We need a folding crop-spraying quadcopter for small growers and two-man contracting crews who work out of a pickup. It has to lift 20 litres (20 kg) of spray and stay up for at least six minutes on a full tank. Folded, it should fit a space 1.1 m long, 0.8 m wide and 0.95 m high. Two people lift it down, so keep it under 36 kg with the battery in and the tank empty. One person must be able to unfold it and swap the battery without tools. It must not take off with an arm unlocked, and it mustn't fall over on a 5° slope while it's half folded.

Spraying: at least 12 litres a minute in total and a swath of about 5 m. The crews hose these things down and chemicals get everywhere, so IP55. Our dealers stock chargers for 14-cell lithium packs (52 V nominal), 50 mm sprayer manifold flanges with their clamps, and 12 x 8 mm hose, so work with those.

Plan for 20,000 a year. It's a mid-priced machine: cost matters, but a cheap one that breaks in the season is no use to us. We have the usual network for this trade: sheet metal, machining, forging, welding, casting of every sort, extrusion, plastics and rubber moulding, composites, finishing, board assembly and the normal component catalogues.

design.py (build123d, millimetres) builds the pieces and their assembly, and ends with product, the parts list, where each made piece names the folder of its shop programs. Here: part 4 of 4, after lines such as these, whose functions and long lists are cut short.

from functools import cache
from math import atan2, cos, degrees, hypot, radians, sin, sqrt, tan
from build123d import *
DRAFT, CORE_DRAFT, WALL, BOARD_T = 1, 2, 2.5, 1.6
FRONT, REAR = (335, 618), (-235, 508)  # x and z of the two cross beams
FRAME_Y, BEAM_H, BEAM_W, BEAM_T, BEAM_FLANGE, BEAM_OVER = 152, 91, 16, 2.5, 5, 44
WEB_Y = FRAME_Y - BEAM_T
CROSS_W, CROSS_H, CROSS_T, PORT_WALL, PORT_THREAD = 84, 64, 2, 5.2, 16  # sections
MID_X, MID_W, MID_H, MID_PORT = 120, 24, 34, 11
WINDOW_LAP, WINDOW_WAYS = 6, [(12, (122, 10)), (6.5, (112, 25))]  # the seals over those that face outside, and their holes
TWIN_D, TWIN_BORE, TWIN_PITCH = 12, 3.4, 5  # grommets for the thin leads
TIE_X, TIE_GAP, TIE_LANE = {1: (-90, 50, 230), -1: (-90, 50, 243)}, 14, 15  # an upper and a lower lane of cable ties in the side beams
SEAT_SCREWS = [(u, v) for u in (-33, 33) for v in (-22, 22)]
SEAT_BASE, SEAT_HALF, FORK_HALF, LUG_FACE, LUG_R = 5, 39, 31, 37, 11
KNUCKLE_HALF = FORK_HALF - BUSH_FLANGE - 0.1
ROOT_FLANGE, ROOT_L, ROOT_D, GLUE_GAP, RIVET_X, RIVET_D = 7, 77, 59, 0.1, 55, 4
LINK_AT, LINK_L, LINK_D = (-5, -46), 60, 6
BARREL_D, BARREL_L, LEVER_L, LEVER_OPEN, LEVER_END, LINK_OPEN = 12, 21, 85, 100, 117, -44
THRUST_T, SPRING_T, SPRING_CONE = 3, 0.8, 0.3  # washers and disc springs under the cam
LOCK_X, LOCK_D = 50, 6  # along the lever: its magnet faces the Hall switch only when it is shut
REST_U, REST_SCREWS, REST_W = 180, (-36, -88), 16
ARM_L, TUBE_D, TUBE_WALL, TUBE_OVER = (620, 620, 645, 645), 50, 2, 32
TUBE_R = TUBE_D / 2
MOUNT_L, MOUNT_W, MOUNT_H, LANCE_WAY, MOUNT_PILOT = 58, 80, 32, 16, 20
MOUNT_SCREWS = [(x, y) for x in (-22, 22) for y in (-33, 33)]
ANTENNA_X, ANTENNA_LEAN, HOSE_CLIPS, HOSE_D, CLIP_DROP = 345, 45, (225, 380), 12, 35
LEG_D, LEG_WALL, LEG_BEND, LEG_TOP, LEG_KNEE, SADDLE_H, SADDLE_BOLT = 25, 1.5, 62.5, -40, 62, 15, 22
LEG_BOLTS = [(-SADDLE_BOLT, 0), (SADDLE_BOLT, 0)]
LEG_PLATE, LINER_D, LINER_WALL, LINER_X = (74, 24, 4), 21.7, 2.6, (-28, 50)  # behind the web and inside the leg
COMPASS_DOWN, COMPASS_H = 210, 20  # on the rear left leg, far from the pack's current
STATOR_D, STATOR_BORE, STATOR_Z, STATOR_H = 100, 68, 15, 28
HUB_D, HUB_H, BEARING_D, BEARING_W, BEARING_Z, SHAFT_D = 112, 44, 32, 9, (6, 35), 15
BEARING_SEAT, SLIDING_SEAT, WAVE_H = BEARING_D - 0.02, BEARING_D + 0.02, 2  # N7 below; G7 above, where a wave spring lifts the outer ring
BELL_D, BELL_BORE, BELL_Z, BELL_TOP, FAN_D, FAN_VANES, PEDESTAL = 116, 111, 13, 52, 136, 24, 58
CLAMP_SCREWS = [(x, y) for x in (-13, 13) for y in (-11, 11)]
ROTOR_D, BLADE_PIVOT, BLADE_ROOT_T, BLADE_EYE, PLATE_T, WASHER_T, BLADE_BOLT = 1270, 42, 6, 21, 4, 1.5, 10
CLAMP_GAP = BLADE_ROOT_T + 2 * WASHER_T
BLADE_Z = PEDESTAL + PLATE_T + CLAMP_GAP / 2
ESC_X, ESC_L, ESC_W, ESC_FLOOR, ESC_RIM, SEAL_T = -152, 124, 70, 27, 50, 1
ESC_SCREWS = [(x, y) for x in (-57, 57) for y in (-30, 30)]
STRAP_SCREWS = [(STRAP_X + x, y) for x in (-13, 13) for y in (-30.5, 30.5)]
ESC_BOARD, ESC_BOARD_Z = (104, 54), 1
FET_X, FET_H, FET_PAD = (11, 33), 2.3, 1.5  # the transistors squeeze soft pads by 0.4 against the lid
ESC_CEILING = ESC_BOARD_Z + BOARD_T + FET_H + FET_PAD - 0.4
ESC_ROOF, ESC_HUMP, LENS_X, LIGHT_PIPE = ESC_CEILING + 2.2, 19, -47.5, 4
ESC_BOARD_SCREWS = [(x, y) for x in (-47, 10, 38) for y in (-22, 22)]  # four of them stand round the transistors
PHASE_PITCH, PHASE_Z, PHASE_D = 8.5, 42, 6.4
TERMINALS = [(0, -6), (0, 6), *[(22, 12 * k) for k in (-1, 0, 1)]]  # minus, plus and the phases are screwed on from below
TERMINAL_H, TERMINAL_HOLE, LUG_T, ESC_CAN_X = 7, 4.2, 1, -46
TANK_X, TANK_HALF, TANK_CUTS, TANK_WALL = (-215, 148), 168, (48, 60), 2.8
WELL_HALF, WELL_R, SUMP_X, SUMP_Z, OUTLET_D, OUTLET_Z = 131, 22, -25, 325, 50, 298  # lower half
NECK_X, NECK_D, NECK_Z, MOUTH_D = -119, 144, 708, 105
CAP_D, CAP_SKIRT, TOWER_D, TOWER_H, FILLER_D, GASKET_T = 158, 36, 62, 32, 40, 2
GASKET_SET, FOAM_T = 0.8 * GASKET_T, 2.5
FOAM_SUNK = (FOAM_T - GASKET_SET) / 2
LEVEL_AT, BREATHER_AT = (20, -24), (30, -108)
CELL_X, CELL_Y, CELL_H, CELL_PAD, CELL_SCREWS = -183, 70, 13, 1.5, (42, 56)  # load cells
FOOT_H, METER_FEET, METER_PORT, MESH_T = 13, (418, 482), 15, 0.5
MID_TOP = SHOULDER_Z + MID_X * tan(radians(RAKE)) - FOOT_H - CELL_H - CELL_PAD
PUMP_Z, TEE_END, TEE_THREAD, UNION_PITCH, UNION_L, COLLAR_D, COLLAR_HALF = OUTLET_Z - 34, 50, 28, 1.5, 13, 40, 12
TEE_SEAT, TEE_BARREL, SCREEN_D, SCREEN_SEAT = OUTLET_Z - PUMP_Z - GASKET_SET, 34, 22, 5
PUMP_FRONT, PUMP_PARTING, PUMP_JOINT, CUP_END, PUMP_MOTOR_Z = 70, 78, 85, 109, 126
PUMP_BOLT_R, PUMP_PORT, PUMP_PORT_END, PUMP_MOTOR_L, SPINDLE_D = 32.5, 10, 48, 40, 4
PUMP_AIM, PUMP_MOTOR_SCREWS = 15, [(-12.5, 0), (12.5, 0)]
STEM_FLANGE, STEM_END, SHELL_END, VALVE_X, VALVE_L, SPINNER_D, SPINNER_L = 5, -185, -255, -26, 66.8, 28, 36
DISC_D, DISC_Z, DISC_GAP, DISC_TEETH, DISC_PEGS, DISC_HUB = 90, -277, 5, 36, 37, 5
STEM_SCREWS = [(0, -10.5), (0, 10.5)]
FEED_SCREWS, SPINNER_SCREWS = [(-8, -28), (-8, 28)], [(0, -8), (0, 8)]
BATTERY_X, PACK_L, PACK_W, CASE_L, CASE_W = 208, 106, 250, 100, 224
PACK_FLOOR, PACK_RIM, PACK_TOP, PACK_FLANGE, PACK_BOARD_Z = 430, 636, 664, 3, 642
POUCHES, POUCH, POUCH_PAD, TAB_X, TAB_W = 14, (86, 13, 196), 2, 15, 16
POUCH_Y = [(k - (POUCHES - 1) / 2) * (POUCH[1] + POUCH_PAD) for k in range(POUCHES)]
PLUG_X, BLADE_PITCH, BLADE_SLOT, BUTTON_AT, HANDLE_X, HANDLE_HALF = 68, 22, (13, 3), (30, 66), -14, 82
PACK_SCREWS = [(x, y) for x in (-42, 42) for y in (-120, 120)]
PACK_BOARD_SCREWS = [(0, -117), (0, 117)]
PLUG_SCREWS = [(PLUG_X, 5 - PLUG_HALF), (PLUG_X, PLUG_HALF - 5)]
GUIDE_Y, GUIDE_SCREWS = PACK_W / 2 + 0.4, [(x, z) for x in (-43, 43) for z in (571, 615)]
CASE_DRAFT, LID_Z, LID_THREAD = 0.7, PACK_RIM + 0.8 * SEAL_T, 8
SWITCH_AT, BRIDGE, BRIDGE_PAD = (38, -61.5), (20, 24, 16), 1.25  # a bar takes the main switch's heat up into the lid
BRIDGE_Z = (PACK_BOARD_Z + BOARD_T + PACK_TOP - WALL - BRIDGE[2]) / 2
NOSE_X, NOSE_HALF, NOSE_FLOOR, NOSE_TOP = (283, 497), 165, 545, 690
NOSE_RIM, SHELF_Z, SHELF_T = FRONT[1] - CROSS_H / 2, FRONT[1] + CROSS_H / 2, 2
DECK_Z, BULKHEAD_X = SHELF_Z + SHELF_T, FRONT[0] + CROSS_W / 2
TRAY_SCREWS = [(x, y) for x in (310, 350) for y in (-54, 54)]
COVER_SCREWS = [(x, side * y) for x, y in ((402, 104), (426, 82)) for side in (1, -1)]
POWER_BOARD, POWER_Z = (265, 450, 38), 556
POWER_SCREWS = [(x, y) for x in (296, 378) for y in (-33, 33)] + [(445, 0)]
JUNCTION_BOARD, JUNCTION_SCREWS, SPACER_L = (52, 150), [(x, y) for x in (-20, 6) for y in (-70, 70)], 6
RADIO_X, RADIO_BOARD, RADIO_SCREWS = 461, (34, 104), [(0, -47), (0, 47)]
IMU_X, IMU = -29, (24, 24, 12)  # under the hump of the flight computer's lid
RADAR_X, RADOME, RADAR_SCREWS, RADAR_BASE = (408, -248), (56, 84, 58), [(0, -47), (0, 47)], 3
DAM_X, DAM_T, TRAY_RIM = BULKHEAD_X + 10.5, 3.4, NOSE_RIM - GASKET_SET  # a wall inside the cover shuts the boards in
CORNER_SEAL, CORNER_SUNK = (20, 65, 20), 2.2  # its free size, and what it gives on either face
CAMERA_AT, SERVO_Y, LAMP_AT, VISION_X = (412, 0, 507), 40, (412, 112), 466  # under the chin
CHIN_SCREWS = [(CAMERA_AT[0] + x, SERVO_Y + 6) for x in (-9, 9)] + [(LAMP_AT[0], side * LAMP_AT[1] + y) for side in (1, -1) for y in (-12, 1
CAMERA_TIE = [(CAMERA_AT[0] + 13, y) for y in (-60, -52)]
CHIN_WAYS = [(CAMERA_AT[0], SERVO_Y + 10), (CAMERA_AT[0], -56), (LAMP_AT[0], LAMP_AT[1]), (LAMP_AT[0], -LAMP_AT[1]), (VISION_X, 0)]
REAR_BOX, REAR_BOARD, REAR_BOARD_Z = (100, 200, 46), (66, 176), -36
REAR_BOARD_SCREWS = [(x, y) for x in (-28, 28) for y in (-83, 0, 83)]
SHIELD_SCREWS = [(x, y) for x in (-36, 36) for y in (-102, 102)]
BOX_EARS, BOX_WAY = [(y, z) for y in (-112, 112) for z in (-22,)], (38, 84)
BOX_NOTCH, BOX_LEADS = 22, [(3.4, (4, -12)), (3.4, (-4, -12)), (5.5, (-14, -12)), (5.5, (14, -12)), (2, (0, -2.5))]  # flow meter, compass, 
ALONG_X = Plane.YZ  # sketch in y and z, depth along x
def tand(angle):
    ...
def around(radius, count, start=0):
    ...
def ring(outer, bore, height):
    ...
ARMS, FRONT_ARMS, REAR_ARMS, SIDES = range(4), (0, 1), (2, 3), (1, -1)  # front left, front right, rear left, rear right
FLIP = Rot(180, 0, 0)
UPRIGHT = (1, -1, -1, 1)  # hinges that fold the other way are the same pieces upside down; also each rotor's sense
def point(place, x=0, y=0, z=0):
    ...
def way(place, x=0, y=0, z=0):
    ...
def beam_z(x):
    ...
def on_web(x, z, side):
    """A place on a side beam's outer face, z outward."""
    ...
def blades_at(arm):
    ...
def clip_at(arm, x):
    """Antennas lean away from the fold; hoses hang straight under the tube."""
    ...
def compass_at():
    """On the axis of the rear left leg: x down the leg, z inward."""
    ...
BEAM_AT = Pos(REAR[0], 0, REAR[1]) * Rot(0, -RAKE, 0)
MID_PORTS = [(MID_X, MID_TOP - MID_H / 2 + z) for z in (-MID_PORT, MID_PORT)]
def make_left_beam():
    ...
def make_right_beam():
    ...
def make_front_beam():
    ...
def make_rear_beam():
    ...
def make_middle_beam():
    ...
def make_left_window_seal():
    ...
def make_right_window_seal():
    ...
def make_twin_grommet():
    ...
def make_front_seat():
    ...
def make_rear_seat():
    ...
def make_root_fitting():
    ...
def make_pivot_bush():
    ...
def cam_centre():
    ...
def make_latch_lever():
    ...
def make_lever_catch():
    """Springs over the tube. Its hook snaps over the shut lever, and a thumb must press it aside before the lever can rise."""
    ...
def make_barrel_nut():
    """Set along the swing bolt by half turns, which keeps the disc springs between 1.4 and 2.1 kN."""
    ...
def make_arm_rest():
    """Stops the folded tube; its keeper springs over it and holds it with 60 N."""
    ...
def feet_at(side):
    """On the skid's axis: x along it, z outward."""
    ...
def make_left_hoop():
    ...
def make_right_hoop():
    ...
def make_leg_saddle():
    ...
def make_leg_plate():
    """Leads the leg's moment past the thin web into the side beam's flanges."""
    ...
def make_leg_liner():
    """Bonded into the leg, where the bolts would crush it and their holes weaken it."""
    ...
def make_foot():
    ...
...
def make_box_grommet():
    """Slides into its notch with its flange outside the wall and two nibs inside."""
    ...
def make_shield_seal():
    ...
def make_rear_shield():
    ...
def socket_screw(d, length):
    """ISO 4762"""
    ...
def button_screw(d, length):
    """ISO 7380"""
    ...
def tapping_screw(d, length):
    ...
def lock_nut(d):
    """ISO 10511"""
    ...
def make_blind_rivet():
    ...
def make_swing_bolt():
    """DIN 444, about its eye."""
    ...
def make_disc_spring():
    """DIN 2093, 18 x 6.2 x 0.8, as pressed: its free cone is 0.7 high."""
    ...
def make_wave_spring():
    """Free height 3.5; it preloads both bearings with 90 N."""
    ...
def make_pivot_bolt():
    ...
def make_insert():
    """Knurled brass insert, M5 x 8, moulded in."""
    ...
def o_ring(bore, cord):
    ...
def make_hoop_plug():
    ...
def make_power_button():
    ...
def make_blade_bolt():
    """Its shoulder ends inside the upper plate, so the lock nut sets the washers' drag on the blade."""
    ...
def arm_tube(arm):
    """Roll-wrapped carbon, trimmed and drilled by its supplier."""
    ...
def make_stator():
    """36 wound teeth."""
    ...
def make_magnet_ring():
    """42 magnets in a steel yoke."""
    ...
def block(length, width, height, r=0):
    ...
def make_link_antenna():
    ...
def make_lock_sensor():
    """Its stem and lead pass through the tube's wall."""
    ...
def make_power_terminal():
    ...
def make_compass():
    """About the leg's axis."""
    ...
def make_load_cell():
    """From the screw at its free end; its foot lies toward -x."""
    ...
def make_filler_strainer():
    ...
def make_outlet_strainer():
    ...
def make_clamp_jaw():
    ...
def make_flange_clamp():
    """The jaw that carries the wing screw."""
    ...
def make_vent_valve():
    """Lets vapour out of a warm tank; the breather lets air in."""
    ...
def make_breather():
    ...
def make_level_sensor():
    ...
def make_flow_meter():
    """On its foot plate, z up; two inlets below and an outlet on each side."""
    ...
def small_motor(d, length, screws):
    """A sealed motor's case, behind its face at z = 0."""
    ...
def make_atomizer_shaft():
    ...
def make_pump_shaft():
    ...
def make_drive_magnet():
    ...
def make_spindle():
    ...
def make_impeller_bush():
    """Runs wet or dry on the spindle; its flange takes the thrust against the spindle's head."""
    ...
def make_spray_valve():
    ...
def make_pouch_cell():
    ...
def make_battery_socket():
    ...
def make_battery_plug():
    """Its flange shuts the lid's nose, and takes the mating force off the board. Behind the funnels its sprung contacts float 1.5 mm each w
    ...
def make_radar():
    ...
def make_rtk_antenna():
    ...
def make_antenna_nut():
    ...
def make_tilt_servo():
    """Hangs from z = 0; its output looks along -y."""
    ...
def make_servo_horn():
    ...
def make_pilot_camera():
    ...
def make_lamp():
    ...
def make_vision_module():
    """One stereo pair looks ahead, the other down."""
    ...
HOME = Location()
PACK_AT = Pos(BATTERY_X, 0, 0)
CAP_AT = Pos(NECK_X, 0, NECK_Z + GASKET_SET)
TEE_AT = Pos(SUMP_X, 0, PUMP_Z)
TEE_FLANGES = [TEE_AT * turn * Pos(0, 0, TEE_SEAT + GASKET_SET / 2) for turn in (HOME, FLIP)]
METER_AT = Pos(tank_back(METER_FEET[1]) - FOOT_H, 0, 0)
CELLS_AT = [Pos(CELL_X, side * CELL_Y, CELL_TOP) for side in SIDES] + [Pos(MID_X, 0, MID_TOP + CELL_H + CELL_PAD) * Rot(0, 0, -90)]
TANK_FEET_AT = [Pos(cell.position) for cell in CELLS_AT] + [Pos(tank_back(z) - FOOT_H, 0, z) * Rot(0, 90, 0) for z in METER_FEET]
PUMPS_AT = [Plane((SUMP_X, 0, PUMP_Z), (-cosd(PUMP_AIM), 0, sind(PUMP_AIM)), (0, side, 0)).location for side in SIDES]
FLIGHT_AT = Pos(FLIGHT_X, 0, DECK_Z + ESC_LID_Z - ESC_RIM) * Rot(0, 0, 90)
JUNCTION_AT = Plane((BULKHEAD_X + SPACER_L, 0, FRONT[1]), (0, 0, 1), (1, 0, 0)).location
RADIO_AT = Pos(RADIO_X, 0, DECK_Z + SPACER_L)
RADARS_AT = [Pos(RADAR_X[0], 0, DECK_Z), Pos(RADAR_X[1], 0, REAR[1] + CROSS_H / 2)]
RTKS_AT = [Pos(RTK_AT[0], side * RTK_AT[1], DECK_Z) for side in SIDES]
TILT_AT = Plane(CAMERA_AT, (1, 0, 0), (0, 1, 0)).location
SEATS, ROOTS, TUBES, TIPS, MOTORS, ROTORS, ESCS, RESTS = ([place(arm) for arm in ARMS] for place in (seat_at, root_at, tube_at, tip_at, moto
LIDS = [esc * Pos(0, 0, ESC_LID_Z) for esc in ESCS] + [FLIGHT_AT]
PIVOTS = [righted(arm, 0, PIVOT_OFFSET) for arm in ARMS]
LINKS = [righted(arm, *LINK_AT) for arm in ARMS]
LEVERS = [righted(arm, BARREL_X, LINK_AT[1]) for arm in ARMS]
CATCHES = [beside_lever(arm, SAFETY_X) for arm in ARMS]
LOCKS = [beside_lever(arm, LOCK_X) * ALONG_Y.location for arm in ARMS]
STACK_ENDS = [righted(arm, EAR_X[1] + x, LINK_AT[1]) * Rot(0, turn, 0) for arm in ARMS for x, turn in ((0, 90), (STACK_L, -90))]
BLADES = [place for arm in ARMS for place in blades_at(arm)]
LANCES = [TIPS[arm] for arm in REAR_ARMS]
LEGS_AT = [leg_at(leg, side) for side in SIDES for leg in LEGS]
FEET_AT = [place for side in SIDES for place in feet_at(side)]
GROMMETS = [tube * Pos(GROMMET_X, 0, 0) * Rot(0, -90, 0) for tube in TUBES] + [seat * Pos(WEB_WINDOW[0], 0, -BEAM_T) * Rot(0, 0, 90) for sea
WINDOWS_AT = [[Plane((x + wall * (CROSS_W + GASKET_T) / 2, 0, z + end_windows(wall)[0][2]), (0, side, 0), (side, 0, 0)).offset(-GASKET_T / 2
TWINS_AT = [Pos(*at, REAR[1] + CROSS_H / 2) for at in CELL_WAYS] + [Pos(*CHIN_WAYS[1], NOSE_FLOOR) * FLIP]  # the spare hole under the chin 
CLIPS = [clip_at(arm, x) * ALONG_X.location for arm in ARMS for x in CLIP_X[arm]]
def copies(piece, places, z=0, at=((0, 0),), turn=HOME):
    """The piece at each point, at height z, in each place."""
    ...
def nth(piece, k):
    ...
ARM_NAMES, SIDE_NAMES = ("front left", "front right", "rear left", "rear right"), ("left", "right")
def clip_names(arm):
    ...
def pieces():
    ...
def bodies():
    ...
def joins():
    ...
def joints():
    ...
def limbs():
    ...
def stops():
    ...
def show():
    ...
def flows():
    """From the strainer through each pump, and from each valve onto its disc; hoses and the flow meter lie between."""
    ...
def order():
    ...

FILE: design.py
# ---------------------------------------------------------------- wiring
POWER, MOTOR_CAN, AUX_CAN, PHASES = ("GND", "VBAT"), ("CANH", "CANL"), ("AUXH", "AUXL"), ("PHASE_U", "PHASE_V", "PHASE_W")
NODE, SERIAL = ("+12V", "GND", *AUX_CAN), ("LINK_TX", "LINK_RX", "RTCM", "GNSS1", "GNSS2")
FLIGHT_PINS, RADIO_PINS = (*NODE, *MOTOR_CAN, *SERIAL, "SERVO", "LIGHT", "LOCK1", "LOCK2"), ("+12V", "GND", "VIDEO", *SERIAL)
LINK_PINS, RADAR_PINS, BUTTON_PINS = ("+12V_AUX", *NODE[1:], "+12V_CORE", "GND"), ("+12V_RADAR", *NODE[1:]), ("WAKE", "BUTTON")
CHIN_PINS = {"Vision": ("+12V_EYES", *NODE[1:]), "Camera": ("+12V_EYES", "GND", "VIDEO"), "Servo": ("+12V_SERVO", "GND", "SERVO"), "Left lamp": ("+12V_LAMPS", "LAMPS"), "Right lamp": ("+12V_LAMPS", "LAMPS")}
FEED_PINS, METER_PINS, LEVEL_PINS = ("GND", "VSPRAY"), ("+12V", "GND", "FLOW1", "FLOW2"), ("+3V3", "GND", "LEVEL")
ARM_PLUG_X, BUTTON_SOCKET = (399, 427), (-30.5, 60)
# Sockets on the boards. On the two upright boards, y runs to the aircraft's right.
JUNCTION_SOCKETS = {"J1": (-16, 8), "J2": (16, -42), "J3": (16, 44), "J4": (8, 0), "J5": (-7, -56), "J6": (-7, 56), "J7": (3, -56), "J8": (3, 56), "J9": (-17, -58), "J10": (-17, 58),
                    "J11": (-6, -8), "J12": (-17, 24), "J13": (-17, -20), "J14": (-17, -38), "J15": (-17, 38)}
RADIO_SOCKETS = {"J1": (-11.5, 0), "J2": (-11, 17), "J3": (-11, -17), "J4": (-11, 33), "J5": (-11, -33)}
SPRAY_SOCKETS = {"J1": (4, 54), "J2": (-8, 60), "J3": (-2, -26), "J4": (12, 0), "J5": (-2, 36), "J6": (-16, -70), "J7": (-16, 70), "J8": (-8, -60), "J9": (-8, 47), "J10": (-8, -45),
                 "J11": (10, -18), "J12": (10, 15), "J13": (2, -77), "J14": (2, 71), "J15": (22, -8)}


def lock_pins(k):
    return "+3V3", "GND", f"LOCK{k}"


def cell_pins(k):
    return "+3V3", "GND", f"CELL{k}P", f"CELL{k}N"


def pump_pins(k):
    return f"VPUMP{k}", "GND", f"PUMP{k}", f"TACH{k}"


def lance_pins(k):
    return f"VLANCE{k}", "GND", f"DISC{k}", f"SPIN{k}", f"VLANCE{k}", f"VALVE{k}"


FREE = {  # free lengths between the ends and holds of each harness, in turn
    "Front left arm": [370, 235, 235, 210, 190, 195, 155, 150, 220, 105], "Front right arm": [360, 235, 235, 210, 190, 195, 155, 150, 220, 105],
    "Rear left arm": [390, 260, 260, 235, 190, 130, 75, 150, 215, 145, 185, 160, 145, 545, 55, 55],
    "Rear right arm": [360, 260, 260, 235, 190, 130, 75, 150, 215, 145, 185, 160, 145, 550, 55, 55],
    **{f"{name.capitalize()} phase {phase[-1]}": [85] for name in ARM_NAMES for phase in PHASES},
    "Vision": [125], "Camera": [90, 120], "Servo": [85], "Left lamp": [155], "Right lamp": [155], "12 V link": [55], "Flight link": [210], "Radio link": [165], "Front radar": [34], "RTK left": [195], "RTK right": [195],
    "Spray feed": [265, 195, 145, 245, 33, 38, 57, 39], "Rear radar": [145], "Flow meter": [185], "Compass": [55, 140, 140], "Level sensor": [135, 160, 240], "Front load cell": [150, 145, 330],
    "Left load cell": [185], "Left pump": [155, 240], "Left pump hose": [200], "Left lance hose": [460, 156, 335],
    "Right load cell": [195], "Right pump": [155, 240], "Right pump hose": [215], "Right lance hose": [460, 156, 335], "Power button": [100],
}
COLOURS = ("white", "yellow", "green", "blue", "orange", "violet", "grey", "brown")


def socket(board, ref, copy=0, **more):
    return {"board": nth(f"{board} board", copy), "ref": f"J{ref}", **more}


def lead(copy, place, at, out, by="lead", **more):
    return {"on": copy, "by": by, "at": point(place, *at), "out": way(place, *out), **more}


def taped(copy, at, along, place=HOME):
    return {"by": "tape", "on": copy, **fork(at, along, place)}


def fork(at, along, place=HOME):
    return {"at": point(place, *at), "along": way(place, *along)}

def in_grommet(k):
    return {"by": nth("Harness grommet", k), **fork((0, 0, 0), (0, 0, 1), GROMMETS[k])}


def lug(arm, k, out):
    """A ring terminal JIS R8-4, for 6.6 to 10.5 mm2."""
    return lead(nth("Power terminal", 5 * arm + k), LIDS[arm], (*TERMINALS[k], ESC_BOARD_Z - TERMINAL_H), (out, 0, 0), "ring M4", mm2=10, row=way(LIDS[arm], z=-1), after=nth("Board screw", 6 * arm))


def through(place, at, *heights):
    """Where a run enters and leaves a hole."""
    return [point(place, *at, z) for z in heights]


def through_window(k, beam, hole):
    """Rearward through the seal of the front (0) or rear (1) beam."""
    return through(WINDOWS_AT[k][beam], WINDOW_WAYS[hole][1], *[GASKET_T / 2 + SIDES[k] * z for z in (5, -5)])


def into_beam(k, hole):
    return through(TWINS_AT[k], around(TWIN_PITCH / 2, 2)[hole], 4, -5)


def into_box(hole):
    return through(REAR_BOX_AT * ALONG_X.location, BOX_LEADS[hole][1], REAR_BOX[0] / 2 + 5, REAR_BOX[0] / 2 - 6)


def beam_ties(k, lane, d):
    """The ties of a lane inside a side beam, from the front."""
    return {f"tie{j}": {"tie": f"{SIDE_NAMES[k].capitalize()} beam-1", "at": point(HOME, x, SIDES[k] * (WEB_Y - d / 2), beam_z(x) + lane * TIE_LANE), "along": way(BEAM_AT, x=1)}
            for j, x in enumerate(TIE_X[lane][::-1])}


def led(side, *points):
    """Where the fitter leads a run on that side of the aircraft."""
    return [[x, side * y, z] for x, y, z in points]


def wires(nets, start, end, size="AWG26 PTFE", amps=0.1, first=1):
    def colour(k, net):
        return "black" if net == "GND" else "red" if net[0] == "+" or net[:2] in ("VB", "VS", "VL", "VP") else COLOURS[k % len(COLOURS)]

    return [[net, f"{start}.{first + k}", f"{end}.{k + 1}", f"{size} {colour(k, net)}", amps if colour(k, net) in ("red", "black") else 0.05] for k, net in enumerate(nets)]


def harness(name, after, ends, runs, holds=(), covers=(), **cores):
    """Writes the free lengths into the runs."""
    free, laid = iter(FREE.get(name, ())), []
    for k, run in enumerate(runs):
        via = [item for stop in run[:-1] for item in ([stop, next(free, 0)] if isinstance(stop, str) else [stop])] + run[-1:]
        laid.append({"via": via, "cover": covers[k]} if k in covers else via)
    return {"name": name, "after": after, "ends": ends, "holds": dict(holds), "runs": laid, **cores}


def simple_lead(name, after, plug, unit, nets, via=(), holds=(), cover="twisted", **size):
    return harness(name, after, {"plug": plug, "unit": unit}, [["unit", *via, "plug"]], holds, {0: cover}, wires=wires(nets, "plug", "unit", **size))


def coax(start, end):
    return {"kind": "coax RG178", "d": 1.8, "from": start, "to": end}


def arm_harness(arm):
    """Power and CAN to the speed controller, the lock sensor, and the antenna or the lance."""
    k, side, esc, tip, front = arm % 2, SIDES[arm % 2], ESCS[arm], TIPS[arm], arm in FRONT_ARMS
    bench, hung = {"after": nth("Board screw", 6 * arm)}, {"after": nth("Pivot nut", arm), "keyed": "length"}
    ends = {"supply": socket("Power", arm + 2, **hung), "bus": socket("Junction", arm + 5, **hung), "lock": socket("Junction", 9 + k, **hung) if front else socket("Spray", 6 + k, **hung),
            "minus": lug(arm, 0, -1), "plus": lug(arm, 1, -1), "command": socket("Controller", 2, arm, **bench), "sensor": lead(nth("Lock sensor", arm), LOCKS[arm], (0, 0, TUBE_R - 6), (0, 0, -1))}
    holds = {"hinge": in_grommet(4 + arm), "tube": in_grommet(arm)}
    runs = [["hinge", point(ROOTS[arm], 0, 4), point(ROOTS[arm], 60, -13), point(ROOTS[arm], 120, 13), point(ROOTS[arm], 180, -13), "tube"],
            *[["tube", point(esc, -85, y, 2), point(esc, -45, 1.2 * y, 20), point(esc, -26, y, 38), pole] for pole, (_, y) in zip(("minus", "plus"), TERMINALS)],
            ["tube", point(esc, -70, 0, 14), point(esc, -46, 0, 26), "command"], ["tube", point(LOCKS[arm], 20 * UPRIGHT[arm], 0, 12), "sensor"]]
    cores = {"wires": wires(POWER[:1], "supply", "minus", "8 mm2 silicone", 30) + wires(POWER[1:], "supply", "plus", "8 mm2 silicone", 30, 2)
             + wires(MOTOR_CAN, "bus", "command") + wires(lock_pins(arm + 1), "lock", "sensor")}
    if front:
        ends |= {"radio": socket("Radio", 2 + k, exit=[0, side, 0]), "antenna": lead(nth("Link antenna", k), clip_at(arm, ANTENNA_X), (-9, 0, -CLIP_DROP), (-1, 0, 0))}
        runs += [["supply", *led(side, (404, 100, 566), (410, 124, 590), (380, 119, 608), (342, 120, 616)), "hinge"],
                 ["bus", *led(side, (402, 75, 606), (377, 110, 600), (338, 118, 608)), "hinge"], ["lock", *led(side, (400, 75, 600), (377, 106, 599), (336, 116, 604)), "hinge"],
                 ["radio", *led(side, (451, 55, 668), (440, 66, 668), (415, 68, 666), (405, 70, 645), (390, 105, 626), (342, 118, 627)), "hinge"], ["tube", point(clip_at(arm, ANTENNA_X), -50, 0, 1 - TUBE_R), "antenna"]]
        cores["cables"], covers = [coax("radio", "antenna")], {0: "braid", 3: "twisted", 5: "braid", 6: "twisted", 8: "sleeve"}
    else:
        ends |= {"lance": socket("Spray", 13 + k, **hung), "disc": lead(nth("Atomizer motor", k), tip, (0, 0, SHELL_END + SPINNER_L), (0, 0, 1), "Micro-Fit 2x2", after=nth("Spray valve", k)),
                 "valve": lead(nth("Spray valve", k), tip, (VALVE_X + 11, 0, SHELL_END + VALVE_L - 17), (1, 0, 0), "JST PA 2", after=nth("Spray valve", k))}
        holds |= {**beam_ties(k, -1, 14), "nose": fork((365, side * 100, 616), (-1, 0, 0)), "stem": fork((0, 0, STEM_END + 25), (0, 0, -1), tip)}
        runs += [["supply", *led(side, (428, 85, 572), (418, 100, 604)), "nose"], ["bus", *led(side, (402, 75, 620)), "nose"],
                 ["nose", *led(side, (325, 106, 622)), *through_window(k, 0, 0), *led(side, (268, 133, 596)), "tie0", *led(side, (205, 137, 585), (170, 138, 584), (146, 137, 567), (120, 140, 551)), "tie1",
                  "tie2", *led(side, (-134, 139, 496)), *through_window(k, 1, 0), *led(side, (-225, 120, 505)), "hinge"],
                 ["lance", *led(side, (-266, 76, 440), (-254, 76, 478), (-244, 105, 505)), "hinge"], ["lock", *led(side, (-254, 70, 455), (-247, 72, 480), (-240, 105, 512)), "hinge"],
                 ["tube", point(esc, -30, 0, -17), point(tip, -25, 0, 0), point(tip, 0, 0, -28), "stem"], ["stem", "disc"], ["stem", point(tip, -3, 0, STEM_END - 5), "valve"]]
        covers = {3: "twisted", 6: "twisted"} | dict.fromkeys((0, 7, 10), "braid")
        cores["wires"] += wires(lance_pins(k + 1)[:4], "lance", "disc", "AWG20 silicone", 3) + wires(lance_pins(k + 1)[4:], "lance", "valve", "AWG22 silicone", first=5)
    return harness(f"{ARM_NAMES[arm].capitalize()} arm", nth("Pivot nut", arm), ends, runs, holds, covers, **cores)


def phase_lead(arm, k):
    esc, y = ESCS[arm], (k - 1) * PHASE_PITCH
    ends = {"bridge": lug(arm, 2 + k, 1), "winding": lead(nth("Stator", arm), MOTORS[arm], (-42, y, STATOR_Z - 3.5), (-1, 0, -1))}
    run = ["bridge", point(esc, ESC_L / 2 - 4, y, PHASE_Z), point(esc, ESC_L / 2 + 4, y, PHASE_Z), point(MOTORS[arm], -60, y, 2), "winding"]
    return harness(f"{ARM_NAMES[arm].capitalize()} phase {PHASES[k][-1]}", f"@lid {arm + 1}", ends, [run], wires=[[PHASES[k], "bridge.1", "winding.1", "AWG8 silicone black", 40]])


def nose_harnesses():
    servo, camera, *lamps, vision = ([x, y, NOSE_FLOOR] for x, y in CHIN_WAYS)
    tied = {"tie": {"tie": "Nose tray-1", **fork((CAMERA_TIE[0][0], camera[1], NOSE_FLOOR + WALL + 1.3), (1, 0, 0))}}
    chin = [(lead("Vision module-1", HOME, vision, (0, 0, 1)), [[445, 12, 600]]),
            (lead("Pilot camera-1", TILT_AT, (0, 0, -14), (0, 0, -1)), [[CAMERA_AT[0] - 1, -48, 515], *through(TWINS_AT[2], (-TWIN_PITCH / 2, 0), 4, -4), "tie", [448, -46, 562], [430, -28, 594]], tied),
            (lead("Tilt servo-1", HOME, servo, (0, 0, 1)), [[412, 42, 582]]),
            *[(lead(nth("Lamp", k), HOME, at, (0, 0, 1)), led(SIDES[k], (440, 85, 556), (446, 58, 572), (425, 42, 596))) for k, at in enumerate(lamps)]]
    found = [*[simple_lead(name, "Spacer screw-1", socket("Junction", 11 + k, keyed="length"), unit, nets, *route) for k, ((name, nets), (unit, *route)) in enumerate(zip(CHIN_PINS.items(), chin))],
             simple_lead("12 V link", "Spacer screw-1", socket("Junction", 1), socket("Power", 6), LINK_PINS, [[424, -4, 596]], size="AWG20 silicone", amps=3),
             simple_lead("Flight link", "Controller seal-5", socket("Junction", 2), socket("Flight", 1), FLIGHT_PINS, led(1, (335, 25, 620), (335, 55, 598), (360, 84, 610), (388, 84, 614), (406, 62, 630)), cover="braid", amps=0.3),
             simple_lead("Radio link", "Spacer screw-5", socket("Junction", 3), socket("Radio", 1), RADIO_PINS, led(-1, (450, 15, 677), (450, 52, 676), (438, 63, 674), (412, 65, 670), (405, 66, 648)), amps=0.4),
             simple_lead("Front radar", "Radar screw-1", socket("Junction", 4), lead("Radar-1", RADARS_AT[0], (0, 0, 0), (0, 0, -1)), RADAR_PINS, amps=0.7)]
    for k, side in enumerate(SIDES):
        ends = {"radio": socket("Radio", 4 + k, exit=[0, side, 0]), "antenna": lead(nth("RTK antenna", k), RTKS_AT[k], (0, 0, -10), (0, 0, -1))}
        found.append(harness(f"RTK {SIDE_NAMES[k]}", "Spacer screw-5", ends, [["radio", *led(side, (450, 60, 663), (438, 70, 662), (412, 72, 660), (402, 74, 640), (380, 90, 625), (345, 112, 630)), "antenna"]], covers={0: "sleeve"}, cables=[coax("radio", "antenna")]))
    return found


def spray_harnesses():
    def plug(ref):
        return socket("Spray", ref, keyed="length")

    feed = {"supply": socket("Power", 7), "bus": socket("Power", 8), "inlet": socket("Spray", 1), "node": socket("Spray", 2)}
    holds = {**beam_ties(1, 1, 6), "nose": fork((410, -25, 590), (0, -1, 0)), "box": fork((-256, -58, 465), (0, 0, -1))}
    runs = [["nose", *led(-1, (405, 70, 592), (377, 88, 606), (325, 96, 630)), *through_window(1, 0, 1), *led(-1, (251, 140, 625)), "tie0", *led(-1, (200, 142, 604), (165, 138, 603), (120, 141, 603)), "tie1",
             "tie2", *led(-1, (-112, 140, 541), (-150, 138, 526)), *through_window(1, 1, 1), *led(-1, (-245, 62, 496)), "box"], ["supply", "nose"], ["bus", "nose"], ["box", [-268, -56, 440], "inlet"], ["box", "node"]]
    found = [harness("Spray feed", "Spacer screw-1", feed, runs, holds, {0: "braid"}, wires=wires(FEED_PINS, "supply", "inlet", "AWG16 silicone", 11) + wires(AUX_CAN, "bus", "node")),
             simple_lead("Rear radar", "Radar screw-3", plug(3), lead("Radar-2", RADARS_AT[1], (0, 0, 0), (0, 0, -1)), NODE, led(1, (-250, 20, 510), (-252, 44, 480), (-258, 34, 445)), amps=0.7),
             simple_lead("Flow meter", "Tank screw-1", plug(4), lead("Flow meter-1", METER_AT, (-32, 0, METER_FEET[0] + 16), (-1, 0, 0)), METER_PINS, [*led(1, (-212, 0, 415), (-225, 0, 364), (-250, -4, 358)), *into_box(0)], cover="sleeve"),
             simple_lead("Compass", "Tank screw-1", plug(15), lead("Compass-1", compass_at(), (-30, 0, COMPASS_H - 4), (-1, 0, 0)), NODE, ["leg", *led(1, (-215, 140, 380)), "box", *led(1, (-250, 14, 356)), *into_box(1)],
                         {"leg": {"tie": "Left hoop-1", **fork((-80, 0, LEG_D / 2 + 1.6), (-1, 0, 0), compass_at())}, "box": taped("Rear box-1", (40, -70, -REAR_BOX[2] - 1.6), (0, 1, 0), REAR_BOX_AT)}, "sleeve"),
             simple_lead("Level sensor", "Tank screw-1", plug(5), lead("Level sensor-1", on_roof(*LEVEL_AT), (-18, 0, 6), (-1, 0, 0)), LEVEL_PINS,
                         ["roof", *led(-1, (-200, 96, 654), (-218, 96, 635)), "back", *led(-1, (-245, 97, 560)), *into_beam(1, 0), *led(-1, (-254, 42, 485), (-258, 38, 445))],
                         {"roof": taped("Tank-1", (0, 0, 2), (-1, 0, 0), on_roof(-100, -96)), "back": taped("Tank-1", (TANK_X[0] - 0.5, -96, 610), (0, 0, -1))}, "sleeve"),
             simple_lead("Front load cell", "Spray board screw-1", plug(10), lead("Load cell-3", CELLS_AT[2], (-CELL_SCREWS[1] - 8, 0, -CELL_H / 2), (-1, 0, 0)), cell_pins(3),
                         [*led(1, (118, 125, 604), (95, 144, 590)), "tie1", "tie2", *led(1, (-150, 136, 540), (-200, 122, 550), (-238, 102, 556)), *into_beam(0, 0), *led(1, (-248, 52, 492), (-256, 47, 450))], list(beam_ties(0, 1, 4).items())[1:], "sleeve")]
    for k, (name, side) in enumerate(zip(SIDE_NAMES, SIDES)):
        arm, pump, title = REAR_ARMS[k], PUMPS_AT[k], name.capitalize()
        hose = [{"kind": "black PU hose", "colour": "black", "d": HOSE_D, "from": "in", "to": "out"}]
        clips = {f"clip{j + 1}": {"by": copy, **fork((0, 0, -CLIP_DROP), (1, 0, 0), clip_at(arm, x))} for j, (copy, x) in enumerate(zip(clip_names(arm), HOSE_CLIPS))}
        found += [simple_lead(f"{title} load cell", "Spray board screw-1", plug(8 + k), lead(nth("Load cell", k), CELLS_AT[k], (-CELL_SCREWS[1] - 8, 0, -CELL_H / 2), (-1, 0, 0)), cell_pins(k + 1),
                              [*led(side, (-263, 80, 553), (-256, 96, 553)), *into_beam(k, 1), *led(side, (-256, 80, 505), (-259, 66 - 16 * k, 475))], cover="sleeve"),
                  simple_lead(f"{title} pump", f"@pump {k + 1}", plug(11 + k), lead(nth("Pump motor", k), pump, (21, 0, PUMP_MOTOR_Z + 26), (1, 0, 0)), pump_pins(k + 1),
                              [*led(side, (-95, 135, 310)), "tank", *led(side, (-190, 60, 372), (-240, 20, 350)), *into_box(2 + k), *led(side, (-268, 15, 400))],
                              {"tank": taped("Tank-1", (SUMP_X - 96, side * 92, SUMP_Z + 45), (-1, 0, 1))}, "sleeve", size="AWG20 silicone", amps=2.3),
                  harness(f"{title} pump hose", f"@pump {k + 1}", {"in": lead(nth("Pump casing", k), pump, (PUMP_PORT_END, PUMP_PORT, PUMP_PARTING), (1, 0, 0), "fitting"),
                                                                  "out": lead("Flow meter-1", METER_AT, (-19, side * METER_PORT, METER_FEET[0] - 6), (0, 0, -1), "fitting")}, [["in", "out"]], cables=hose),
                  harness(f"{title} lance hose", f"@pump {k + 1}", {"in": lead("Flow meter-1", METER_AT, (-19, side * 40, METER_FEET[0] + 20), (0, side, 0), "fitting"),
                                                                   "out": lead(nth("Spray valve", k), LANCES[k], (VALVE_X, 0, SHELL_END + VALVE_L + 15), (0, 0, 1), "fitting")},
                          [["in", *led(side, (-205, 150, 425), (-255, 245, 440)), "clip1", "clip2", point(LANCES[k], -80, 0, -60), "out"]], clips, cables=hose)]
    return found


def harnesses():
    button = simple_lead("Power button", "Battery plug-1", socket("Battery", 2), lead("Power button-1", PACK_AT * Pos(BUTTON_AT), (-8, 0, PACK_TOP - 6), (-1, 0, 0)), BUTTON_PINS, [[BATTERY_X, 30, PACK_TOP - 8]])
    return [*map(arm_harness, ARMS), *[phase_lead(arm, k) for arm in ARMS for k in range(3)], *nose_harnesses(), *spray_harnesses(), button]


if __name__ == "__main__":
    stack = PEDESTAL + 2 * PLATE_T + CLAMP_GAP
    assembly = Compound(children=[
        BEAM_AT * make_left_beam(),  # Left beam-1
        BEAM_AT * make_right_beam(),  # Right beam-1
        Pos(FRONT[0], 0, FRONT[1]) * make_front_beam(),  # Front beam-1
        Pos(REAR[0], 0, REAR[1]) * make_rear_beam(),  # Rear beam-1
        Pos(MID_X, 0, MID_TOP - MID_H / 2) * make_middle_beam(),  # Middle beam-1
        *copies(button_screw(6, 16), [on_web(x, z, side) for side in SIDES for x, z in MID_PORTS]),  # Beam screw
        *copies(make_front_seat(), SEATS[:2]),  # Front seat
        *copies(make_rear_seat(), SEATS[2:]),  # Rear seat
        *copies(socket_screw(6, 20), SEATS, SEAT_BASE, SEAT_SCREWS),  # Seat screw
        *copies(make_arm_rest(), RESTS),  # Arm rest
        *copies(socket_screw(4, 12), RESTS, 4, [(0, y) for y in REST_SCREWS]),  # Rest screw
        *copies(lock_nut(4), RESTS, -BEAM_T, [(0, y) for y in REST_SCREWS], FLIP),  # Rest nut
        HOME * make_left_hoop(),  # Left hoop-1
        HOME * make_right_hoop(),  # Right hoop-1
        *copies(make_hoop_plug(), LEGS_AT, 0, [(LEG_TOP, 0)], Rot(0, -90, 0)),  # Hoop plug
        *copies(make_leg_saddle(), [leg * turn for leg in LEGS_AT for turn in (FLIP, HOME)]),  # Leg saddle
        *copies(make_leg_liner(), LEGS_AT),  # Leg liner
        *copies(make_leg_plate(), LEGS_AT, -SADDLE_H - BEAM_T, turn=FLIP),  # Leg plate
        *copies(socket_screw(5, 45), LEGS_AT, SADDLE_H, LEG_BOLTS),  # Leg screw
        *copies(lock_nut(5), LEGS_AT, -SADDLE_H - BEAM_T - LEG_PLATE[2], LEG_BOLTS, FLIP),  # Leg nut
        *copies(make_foot(), [foot * Rot(90 * side, 0, 0) for side in SIDES for foot in feet_at(side)]),  # Foot
        *copies(socket_screw(4, 40), FEET_AT, 16.3),  # Foot screw
        *copies(lock_nut(4), FEET_AT, -16.3, turn=FLIP),  # Foot nut
        compass_at() * make_compass(),  # Compass-1
        *copies(socket_screw(4, 40), [compass_at()], COMPASS_H),  # Compass screw
        *copies(lock_nut(4), [compass_at()], -LEG_D / 2, turn=FLIP),  # Compass nut

        *copies(make_root_fitting(), ROOTS),  # Root fitting
        *copies(make_pivot_bush(), [pivot * turn for pivot in PIVOTS for turn in (HOME, FLIP)], KNUCKLE_HALF),  # Pivot bush
        *copies(ring(16, 8.4, 1.6), [pivot * turn for pivot in PIVOTS for turn in (HOME, FLIP)], LUG_FACE),  # Pivot washer
        *copies(make_pivot_bolt(), PIVOTS, LUG_FACE + 1.6),  # Pivot bolt
        *copies(lock_nut(8), PIVOTS, -LUG_FACE - 1.6, turn=FLIP),  # Pivot nut
        *copies(ring(LOCK_D, 0, 3), LOCKS, -LINK_AT[1] - BARREL_L / 2, [(0, cam_centre()[1])]),  # Lock magnet
        *copies(make_lock_sensor(), LOCKS, TUBE_R),  # Lock sensor
        *copies(make_lever_catch(), CATCHES),  # Lever catch
        *copies(ring(LINK_D + 0.03, 3, 22), LINKS, -11),  # Latch pin
        *copies(make_swing_bolt(), LINKS),  # Swing bolt
        *copies(ring(17, 6.4, THRUST_T), STACK_ENDS),  # Latch washer
        *copies(make_disc_spring(), [end * Pos(0, 0, z) for end in STACK_ENDS for z in (0, SPRING_T)], THRUST_T),  # Disc spring
        *copies(make_barrel_nut(), LEVERS, turn=Rot(90, 0, 0)),  # Barrel nut
        *copies(make_latch_lever(), LEVERS),  # Latch lever
        TUBES[0] * arm_tube(0),  # Front left tube-1
        TUBES[1] * arm_tube(1),  # Front right tube-1
        TUBES[2] * arm_tube(2),  # Rear left tube-1
        TUBES[3] * arm_tube(3),  # Rear right tube-1
        *copies(make_blind_rivet(), [root * turn for root in ROOTS for turn in (HOME, FLIP)], ROOT_D / 2 - (RIVET_X - 3 - ROOT_FLANGE) * tand(DRAFT), [(RIVET_X, 0)]),  # Root rivet
        *copies(make_harness_grommet(), GROMMETS),  # Harness grommet
        *copies(make_arm_clip(), CLIPS),  # Arm clip
        *copies(make_link_antenna(), [clip_at(arm, ANTENNA_X) for arm in FRONT_ARMS], -CLIP_DROP),  # Link antenna
        *copies(make_tube_cap(), TIPS, 0, [(TUBE_OVER, 0)], Rot(0, 90, 0)),  # Tube cap
        *copies(make_motor_saddle(), [tip * turn for tip in TIPS for turn in (HOME, FLIP)]),  # Motor saddle
        *copies(mount_sleeve(2 * MOUNT_H), TIPS[:2], MOUNT_H, MOUNT_SCREWS, FLIP),  # Front mount sleeve
        *copies(mount_sleeve(2 * MOUNT_H + STEM_FLANGE), LANCES, MOUNT_H, MOUNT_SCREWS, FLIP),  # Rear mount sleeve
        *copies(ring(14, 6.4, 1.6), [TIPS[arm] * Pos(0, 0, -STEM_FLANGE * (arm in REAR_ARMS)) for arm in ARMS], -MOUNT_H, MOUNT_SCREWS, FLIP),  # Mount washer
        *copies(socket_screw(6, 75), TIPS[:2], -MOUNT_H - 1.6, MOUNT_SCREWS, FLIP),  # Front mount screw
        *copies(socket_screw(6, 80), LANCES, -MOUNT_H - STEM_FLANGE - 1.6, MOUNT_SCREWS, FLIP),  # Rear mount screw

        *copies(make_stator_hub(), MOTORS),  # Stator hub
        *copies(make_stator(), MOTORS),  # Stator
        *copies(ring(BEARING_D, 21, BEARING_W), [motor * Pos(0, 0, z) for motor in MOTORS for z in BEARING_Z]),  # Bearing outer ring
        *copies(ring(20.4, SHAFT_D, BEARING_W), [motor * Pos(0, 0, z) for motor in MOTORS for z in BEARING_Z]),  # Bearing inner ring
        *copies(make_wave_spring(), MOTORS, BEARING_Z[1] - WAVE_H),  # Wave spring
        *copies(make_bell(), ROTORS),  # Bell
        *copies(make_magnet_ring(), ROTORS),  # Magnet ring
        *copies(make_motor_shaft(), ROTORS),  # Motor shaft
        *copies(make_bearing_spacer(), ROTORS, BEARING_Z[0] + BEARING_W),  # Bearing spacer
        *copies(make_shaft_retainer(), ROTORS, BEARING_Z[0] - 2),  # Shaft retainer
        *copies(button_screw(6, 12), ROTORS, BEARING_Z[0] - 2, turn=FLIP),  # Retainer screw
        *copies(make_clamp_plate(), [rotor * Pos(0, 0, z) for rotor in ROTORS for z in (PEDESTAL, stack - PLATE_T)]),  # Clamp plate
        *copies(make_clamp_spacer(), ROTORS, PEDESTAL + PLATE_T, CLAMP_SCREWS),  # Clamp spacer
        *copies(socket_screw(5, 25), ROTORS, stack, CLAMP_SCREWS),  # Clamp screw
        *copies(make_blade_ccw(), [place for arm in ARMS if UPRIGHT[arm] > 0 for place in blades_at(arm)]),  # Blade CCW
        *copies(make_blade_cw(), [place for arm in ARMS if UPRIGHT[arm] < 0 for place in blades_at(arm)]),  # Blade CW
        *copies(make_blade_bush(), BLADES),  # Blade bush
        *copies(make_blade_washer(), [place * turn for place in BLADES for turn in (FLIP, HOME)], BLADE_ROOT_T / 2),  # Blade washer
        *copies(make_blade_bolt(), BLADES, PEDESTAL - BLADE_Z, turn=FLIP),  # Blade bolt
        *copies(lock_nut(8), BLADES, stack - BLADE_Z),  # Blade nut

        *copies(make_controller_tray(), ESCS),  # Controller tray
        *copies(make_controller_strap(), ESCS),  # Controller strap
        *copies(tapping_screw(2.9, 13), ESCS, -3.5, STRAP_SCREWS, FLIP),  # Strap screw
        *copies(make_lead_grommet(), ESCS),  # Lead grommet
        *copies(make_controller_seal(), LIDS, -0.9 * SEAL_T),  # Controller seal
        *copies(make_controller_lid(), LIDS),  # Controller lid
        *copies(make_status_lens(), LIDS, ESC_HUMP, [(LENS_X, 0)]),  # Status lens
        *copies(tapping_screw(2.9, 13), LIDS, 3, ESC_SCREWS),  # Lid screw
        *copies(block(12, 35, FET_PAD), LIDS[:4], ESC_CEILING, [(x, 0) for x in FET_X], FLIP),  # Thermal pad
        *copies(make_controller_board(), LIDS[:4], ESC_BOARD_Z),  # Controller board
        *copies(make_power_terminal(), LIDS[:4], ESC_BOARD_Z, TERMINALS),  # Power terminal
        *copies(button_screw(4, 6), LIDS[:4], ESC_BOARD_Z - TERMINAL_H - LUG_T, TERMINALS, FLIP),  # Terminal screw
        *copies(make_flight_board(), [FLIGHT_AT], ESC_BOARD_Z),  # Flight board
        FLIGHT_AT * Pos(IMU_X, 0, ESC_BOARD_Z + BOARD_T) * block(*IMU, 2),  # Inertial unit-1
        *copies(button_screw(3, 6), LIDS, ESC_BOARD_Z, ESC_BOARD_SCREWS, FLIP),  # Board screw

        *copies(make_lance_stem(), LANCES),  # Lance stem
        *copies(make_atomizer_shell(), LANCES),  # Atomizer shell
        *copies(tapping_screw(2.9, 13), LANCES, STEM_END - 3, STEM_SCREWS, FLIP),  # Shell screw
        *copies(make_feed_piece(), LANCES),  # Feed piece
        *copies(tapping_screw(2.9, 13), LANCES, SHELL_END - 3, FEED_SCREWS, FLIP),  # Feed screw
        *copies(o_ring(9, 1.5), LANCES, SHELL_END + 1, [(VALVE_X, 0)]),  # Valve O-ring
        *copies(make_spray_valve(), LANCES, SHELL_END, [(VALVE_X, 0)]),  # Spray valve
        *copies(small_motor(SPINNER_D, SPINNER_L, SPINNER_SCREWS), LANCES, SHELL_END),  # Atomizer motor
        *copies(button_screw(3, 8), LANCES, SHELL_END - 3, SPINNER_SCREWS, FLIP),  # Atomizer screw
        *copies(make_atomizer_shaft(), LANCES, SHELL_END),  # Atomizer shaft
        *copies(make_lower_disc(), LANCES, DISC_Z),  # Lower disc
        *copies(make_upper_disc(), LANCES, DISC_Z + DISC_GAP),  # Upper disc
        *copies(lock_nut(4), LANCES, DISC_Z - 2, turn=FLIP),  # Disc nut

        HOME * make_tank(),  # Tank-1
        *copies(make_tank_foot(), TANK_FEET_AT[:2] + TANK_FEET_AT[3:]),  # Tank foot
        TANK_FEET_AT[2] * make_front_tank_foot(),  # Front tank foot-1
        *copies(make_insert(), TANK_FEET_AT, turn=FLIP),  # Foot insert
        *copies(make_load_cell(), CELLS_AT),  # Load cell
        *copies(tapping_screw(4.2, 22), CELLS_AT, 0, [(-x, 0) for x in CELL_SCREWS]),  # Cell screw
        *copies(socket_screw(5, 20), CELLS_AT, -CELL_H, turn=FLIP),  # Tank screw
        METER_AT * make_flow_meter(),  # Flow meter-1
        *copies(socket_screw(5, 10), TANK_FEET_AT[3:], -3, turn=FLIP),  # Meter screw
        on_roof(*LEVEL_AT) * make_level_sensor(),  # Level sensor-1
        on_roof(*BREATHER_AT) * make_breather(),  # Breather-1
        Pos(NECK_X, 0, NECK_Z) * make_filler_strainer(),  # Filler strainer-1
        Pos(NECK_X, 0, NECK_Z - FOAM_SUNK) * make_cap_gasket(),  # Cap gasket-1
        CAP_AT * make_tank_cap(),  # Tank cap-1
        CAP_AT * Pos(0, 0, TOWER_H) * make_filler_plug(),  # Filler plug-1
        *copies(make_vent_valve(), [CAP_AT], 3, vent_places()),  # Vent valve
        TEE_AT * Pos(0, 0, -TEE_SEAT - GASKET_SET) * make_outlet_strainer(),  # Outlet strainer-1
        *copies(make_outlet_gasket(), TEE_FLANGES, -GASKET_T / 2),  # Outlet gasket
        *copies(make_flange_clamp(), TEE_FLANGES),  # Flange clamp
        *copies(make_clamp_jaw(), TEE_FLANGES),  # Clamp jaw
        TEE_FLANGES[1] * Pos(0, 0, GASKET_SET / 2) * make_drain_cap(),  # Drain cap-1
        TEE_AT * make_outlet_tee(),  # Outlet tee-1
        *copies(make_union_collar(), PUMPS_AT, TEE_END + GASKET_SET / 2),  # Union collar
        *copies(make_union_gasket(), PUMPS_AT, TEE_END),  # Union gasket
        *copies(make_pump_casing(), PUMPS_AT),  # Pump casing
        *copies(make_pump_cup(), PUMPS_AT),  # Pump cup
        *copies(o_ring(42.5, 2), PUMPS_AT, PUMP_JOINT - 1.5),  # Pump O-ring
        *copies(make_spindle(), PUMPS_AT),  # Spindle

        *copies(make_impeller(), PUMPS_AT),  # Impeller
        *copies(make_impeller_bush(), PUMPS_AT),  # Impeller bush
        *copies(make_impeller_magnet(), PUMPS_AT),  # Impeller magnet
        *copies(make_drive_magnet(), PUMPS_AT),  # Drive magnet
        *copies(make_pump_sleeve(), PUMPS_AT),  # Pump sleeve
        *copies(tapping_screw(2.9, 16), PUMPS_AT, PUMP_JOINT + 6, pump_bolts()),  # Pump screw
        *copies(small_motor(42, PUMP_MOTOR_L, PUMP_MOTOR_SCREWS), PUMPS_AT, PUMP_MOTOR_Z),  # Pump motor
        *copies(make_pump_shaft(), PUMPS_AT, PUMP_MOTOR_Z - 10),  # Pump shaft
        *copies(button_screw(3, 8), PUMPS_AT, PUMP_MOTOR_Z - WALL, PUMP_MOTOR_SCREWS, FLIP),  # Pump motor screw

        PACK_AT * make_latching_guide(),  # Latching guide-1
        PACK_AT * Rot(0, 0, 180) * make_battery_guide(),  # Battery guide-1
        *copies(tapping_screw(4.2, 16), [on_web(BATTERY_X + x, z, side) for side in SIDES for x, z in GUIDE_SCREWS]),  # Guide screw
        PACK_AT * make_battery_case(),  # Battery case-1
        *copies(make_pouch_cell(), [PACK_AT], 0, [(0, y) for y in POUCH_Y]),  # Pouch cell
        *copies(make_pouch_pad(), [PACK_AT], PACK_FLOOR + WALL + POUCH[2] / 2, [(0, y - POUCH[1] / 2) for y in POUCH_Y[1:]], Rot(90, 0, 0)),  # Pouch pad
        PACK_AT * Pos(0, 0, PACK_BOARD_Z) * make_battery_board(),  # Battery board-1
        *copies(tapping_screw(2.9, 9.5), [PACK_AT], PACK_BOARD_Z + BOARD_T, PACK_BOARD_SCREWS),  # Battery board screw
        PACK_AT * Pos(PLUG_X, 0, 0) * make_battery_plug(),  # Battery plug-1
        PACK_AT * Pos(*SWITCH_AT, BRIDGE_Z) * make_heat_bridge(),  # Heat bridge-1
        *copies(block(*BRIDGE[:2], BRIDGE_PAD), [PACK_AT * Pos(*SWITCH_AT, z) for z in (-BRIDGE_PAD, BRIDGE[2])], BRIDGE_Z),  # Bridge pad
        PACK_AT * Pos(0, 0, LID_Z - 0.9 * SEAL_T) * make_battery_seal(),  # Battery seal-1
        PACK_AT * make_battery_lid(),  # Battery lid-1
        *copies(button_screw(3, 10), [PACK_AT], PACK_RIM - PACK_FLANGE, PACK_SCREWS + PLUG_SCREWS, FLIP),  # Battery screw
        PACK_AT * Pos(HANDLE_X, 0, PACK_TOP) * make_battery_handle(),  # Battery handle-1
        *copies(tapping_screw(4.2, 13), [PACK_AT], PACK_TOP - WALL, handle_screws(), FLIP),  # Handle screw
        PACK_AT * Pos(*BUTTON_AT, PACK_TOP) * make_power_button(),  # Power button-1

        HOME * make_nose_tray(),  # Nose tray-1
        *copies(tapping_screw(4.2, 13), [HOME], TRAY_RIM - 3, TRAY_SCREWS, FLIP),  # Tray screw
        Pos(0, 0, TRAY_RIM - FOAM_SUNK) * make_rim_seal(),  # Rim seal-1
        Pos(0, 0, DECK_Z) * make_deck_seal(),  # Deck seal-1
        *copies(make_corner_seal(), [ALONG_X.location], BULKHEAD_X - CORNER_SUNK, [(side * (WEB_Y - CORNER_SEAL[0] / 2), FRONT[1]) for side in SIDES]),  # Corner seal
        *copies(make_left_window_seal(), WINDOWS_AT[0]),  # Left window seal
        *copies(make_right_window_seal(), WINDOWS_AT[1]),  # Right window seal
        *copies(make_twin_grommet(), TWINS_AT),  # Twin grommet
        Pos(0, 0, POWER_Z) * make_power_board(),  # Power board-1
        *copies(tapping_screw(2.9, 9.5), [HOME], POWER_Z + BOARD_T, POWER_SCREWS),  # Power board screw
        PACK_AT * Pos(PLUG_X, 0, 0) * make_battery_socket(),  # Battery socket-1
        JUNCTION_AT * make_junction_board(),  # Junction board-1
        RADIO_AT * make_radio_board(),  # Radio board-1
        *copies(ring(6, 3.2, SPACER_L), [JUNCTION_AT * Pos(p) for p in JUNCTION_SCREWS] + [RADIO_AT * Pos(p) for p in RADIO_SCREWS], -SPACER_L),  # Board spacer
        *copies(tapping_screw(2.9, 13), [JUNCTION_AT * Pos(p) for p in JUNCTION_SCREWS] + [RADIO_AT * Pos(p) for p in RADIO_SCREWS], BOARD_T),  # Spacer screw
        Pos(0, 0, SHELF_Z) * make_avionics_shelf(),  # Avionics shelf-1
        *copies(make_rtk_antenna(), RTKS_AT),  # RTK antenna
        *copies(make_antenna_nut(), RTKS_AT, -SHELF_T - CROSS_T, turn=FLIP),  # Antenna nut
        *copies(make_radar(), RADARS_AT),  # Radar
        *copies(make_radome(), RADARS_AT, RADAR_BASE),  # Radome
        *copies(tapping_screw(2.9, 13), RADARS_AT, RADAR_BASE + WALL, RADAR_SCREWS),  # Radar screw
        HOME * make_nose_cover(),  # Nose cover-1
        *copies(tapping_screw(2.9, 9.5), [HOME], DECK_Z + WALL, COVER_SCREWS),  # Cover screw
        Pos(CAMERA_AT[0], SERVO_Y, NOSE_FLOOR) * make_tilt_servo(),  # Tilt servo-1
        TILT_AT * make_servo_horn(),  # Servo horn-1
        TILT_AT * make_camera_cradle(),  # Camera cradle-1
        *copies(button_screw(3, 6), [TILT_AT], 17.5, around(6, 2), FLIP),  # Cradle screw
        TILT_AT * make_pilot_camera(),  # Pilot camera-1
        *copies(make_lamp(), [HOME], NOSE_FLOOR, [(LAMP_AT[0], side * LAMP_AT[1]) for side in SIDES]),  # Lamp
        Pos(VISION_X, 0, NOSE_FLOOR) * make_vision_module(),  # Vision module-1
        *copies(button_screw(3, 8), [HOME], NOSE_FLOOR + WALL, CHIN_SCREWS),  # Chin screw

        REAR_BOX_AT * make_rear_box(),  # Rear box-1
        *copies(tapping_screw(4.2, 13), box_ears_at()),  # Box screw
        *copies(make_drop_seal(), [HOME], REAR[1] - CROSS_H / 2 - GASKET_SET - FOAM_SUNK, [(REAR[0], side * sum(BOX_WAY) / 2) for side in SIDES]),  # Drop seal
        REAR_BOX_AT * make_box_grommet(),  # Box grommet-1
        REAR_BOX_AT * Pos(0, 0, REAR_BOARD_Z) * make_spray_board(),  # Spray board-1
        *copies(tapping_screw(2.9, 9.5), [REAR_BOX_AT], REAR_BOARD_Z + BOARD_T, REAR_BOARD_SCREWS),  # Spray board screw
        REAR_BOX_AT * Pos(0, 0, GASKET_SET - FOAM_T) * make_shield_seal(),  # Shield seal-1
        REAR_BOX_AT * Pos(0, 0, GASKET_SET) * make_rear_shield(),  # Rear shield-1
        *copies(tapping_screw(2.9, 13), [REAR_BOX_AT], GASKET_SET + WALL, SHIELD_SCREWS),  # Shield screw
    ])

    product = {
        "name": "Folding 20-litre spraying quadcopter",
        "yearly": 20000,
        "pieces": pieces(),
        "bodies": bodies(),
        "joins": joins(),  # screws in tapped metal go in with threadlocker, which isn't listed
        "joints": joints(),
        "stops": stops(),
        "limbs": limbs(),
        "drives": [*[{"joint": f"{ARM_NAMES[arm]} rotor", "by": [nth("Stator", arm), nth("Magnet ring", arm)], "rated": 8, "peak": 17, "speed": 2200 * 6} for arm in ARMS],
                   *[{"joint": f"{name} atomizer", "by": [nth("Atomizer motor", k), nth("Atomizer shaft", k)], "rated": 0.1, "peak": 0.3, "speed": 15000 * 6} for k, name in enumerate(SIDE_NAMES)],
                   *[{"joint": f"{name} pump", "by": [nth("Pump motor", k), nth("Pump shaft", k)], "rated": 0.12, "peak": 0.25, "speed": 9000 * 6} for k, name in enumerate(SIDE_NAMES)],
                   {"joint": "camera tilt", "by": ["Tilt servo-1", "Servo horn-1"], "rated": 0.1, "peak": 0.3, "speed": 90}],
        "tools": [{"on": "Tank-1", "at": [SUMP_X, 0, 540], "payload_kg": 20}],
        "balances": True,
        "order": order(),
        # Rails: 52 V, 115 A in hover and 350 A for seconds, from the pack's 240 A of fuses and switch through the blade socket to the power board.
        #   Rotor motors: 52 V, 30 A each by the arm harnesses to the controller boards, then three phase leads at 40 A; commands by CAN.
        #   Spray: 52 V, fused at 15 A, by the spray feed to the spray board, which feeds pumps, atomizers and valves and reads
        #   the flow meter, level sensor, load cells, rear arm locks, compass and rear radar.
        #   12 V, 3.3 A from the power board to the junction board, and through a fuse each to front radar, cameras, tilt servo and lamps.
        #   12 V, 1 A from a second converter, backed by the first through a diode: flight and radio boards and front arm locks.
        #   The controller, spray and battery boards make their own 12 V and 3.3 V.
        #   No brakes, encoders or stop button: the radio stops the motors, and the pack's switch cuts every rail.
        "harnesses": harnesses(),
        "show": show(),
        "carries": [{"on": ["Tank-1"], "newtons": 200}],
        "spec": {"grams": 32000, "volts": 52.22, "watts": 6000, "ip": 55, "run_hours": 0.11, "flows": flows(),
                 "loads": [{"on": nth("Stator hub", arm), "newtons": 290, "way": way(MOTORS[arm], z=1), "at": point(MOTORS[arm])} for arm in (0, 2)]},
    }
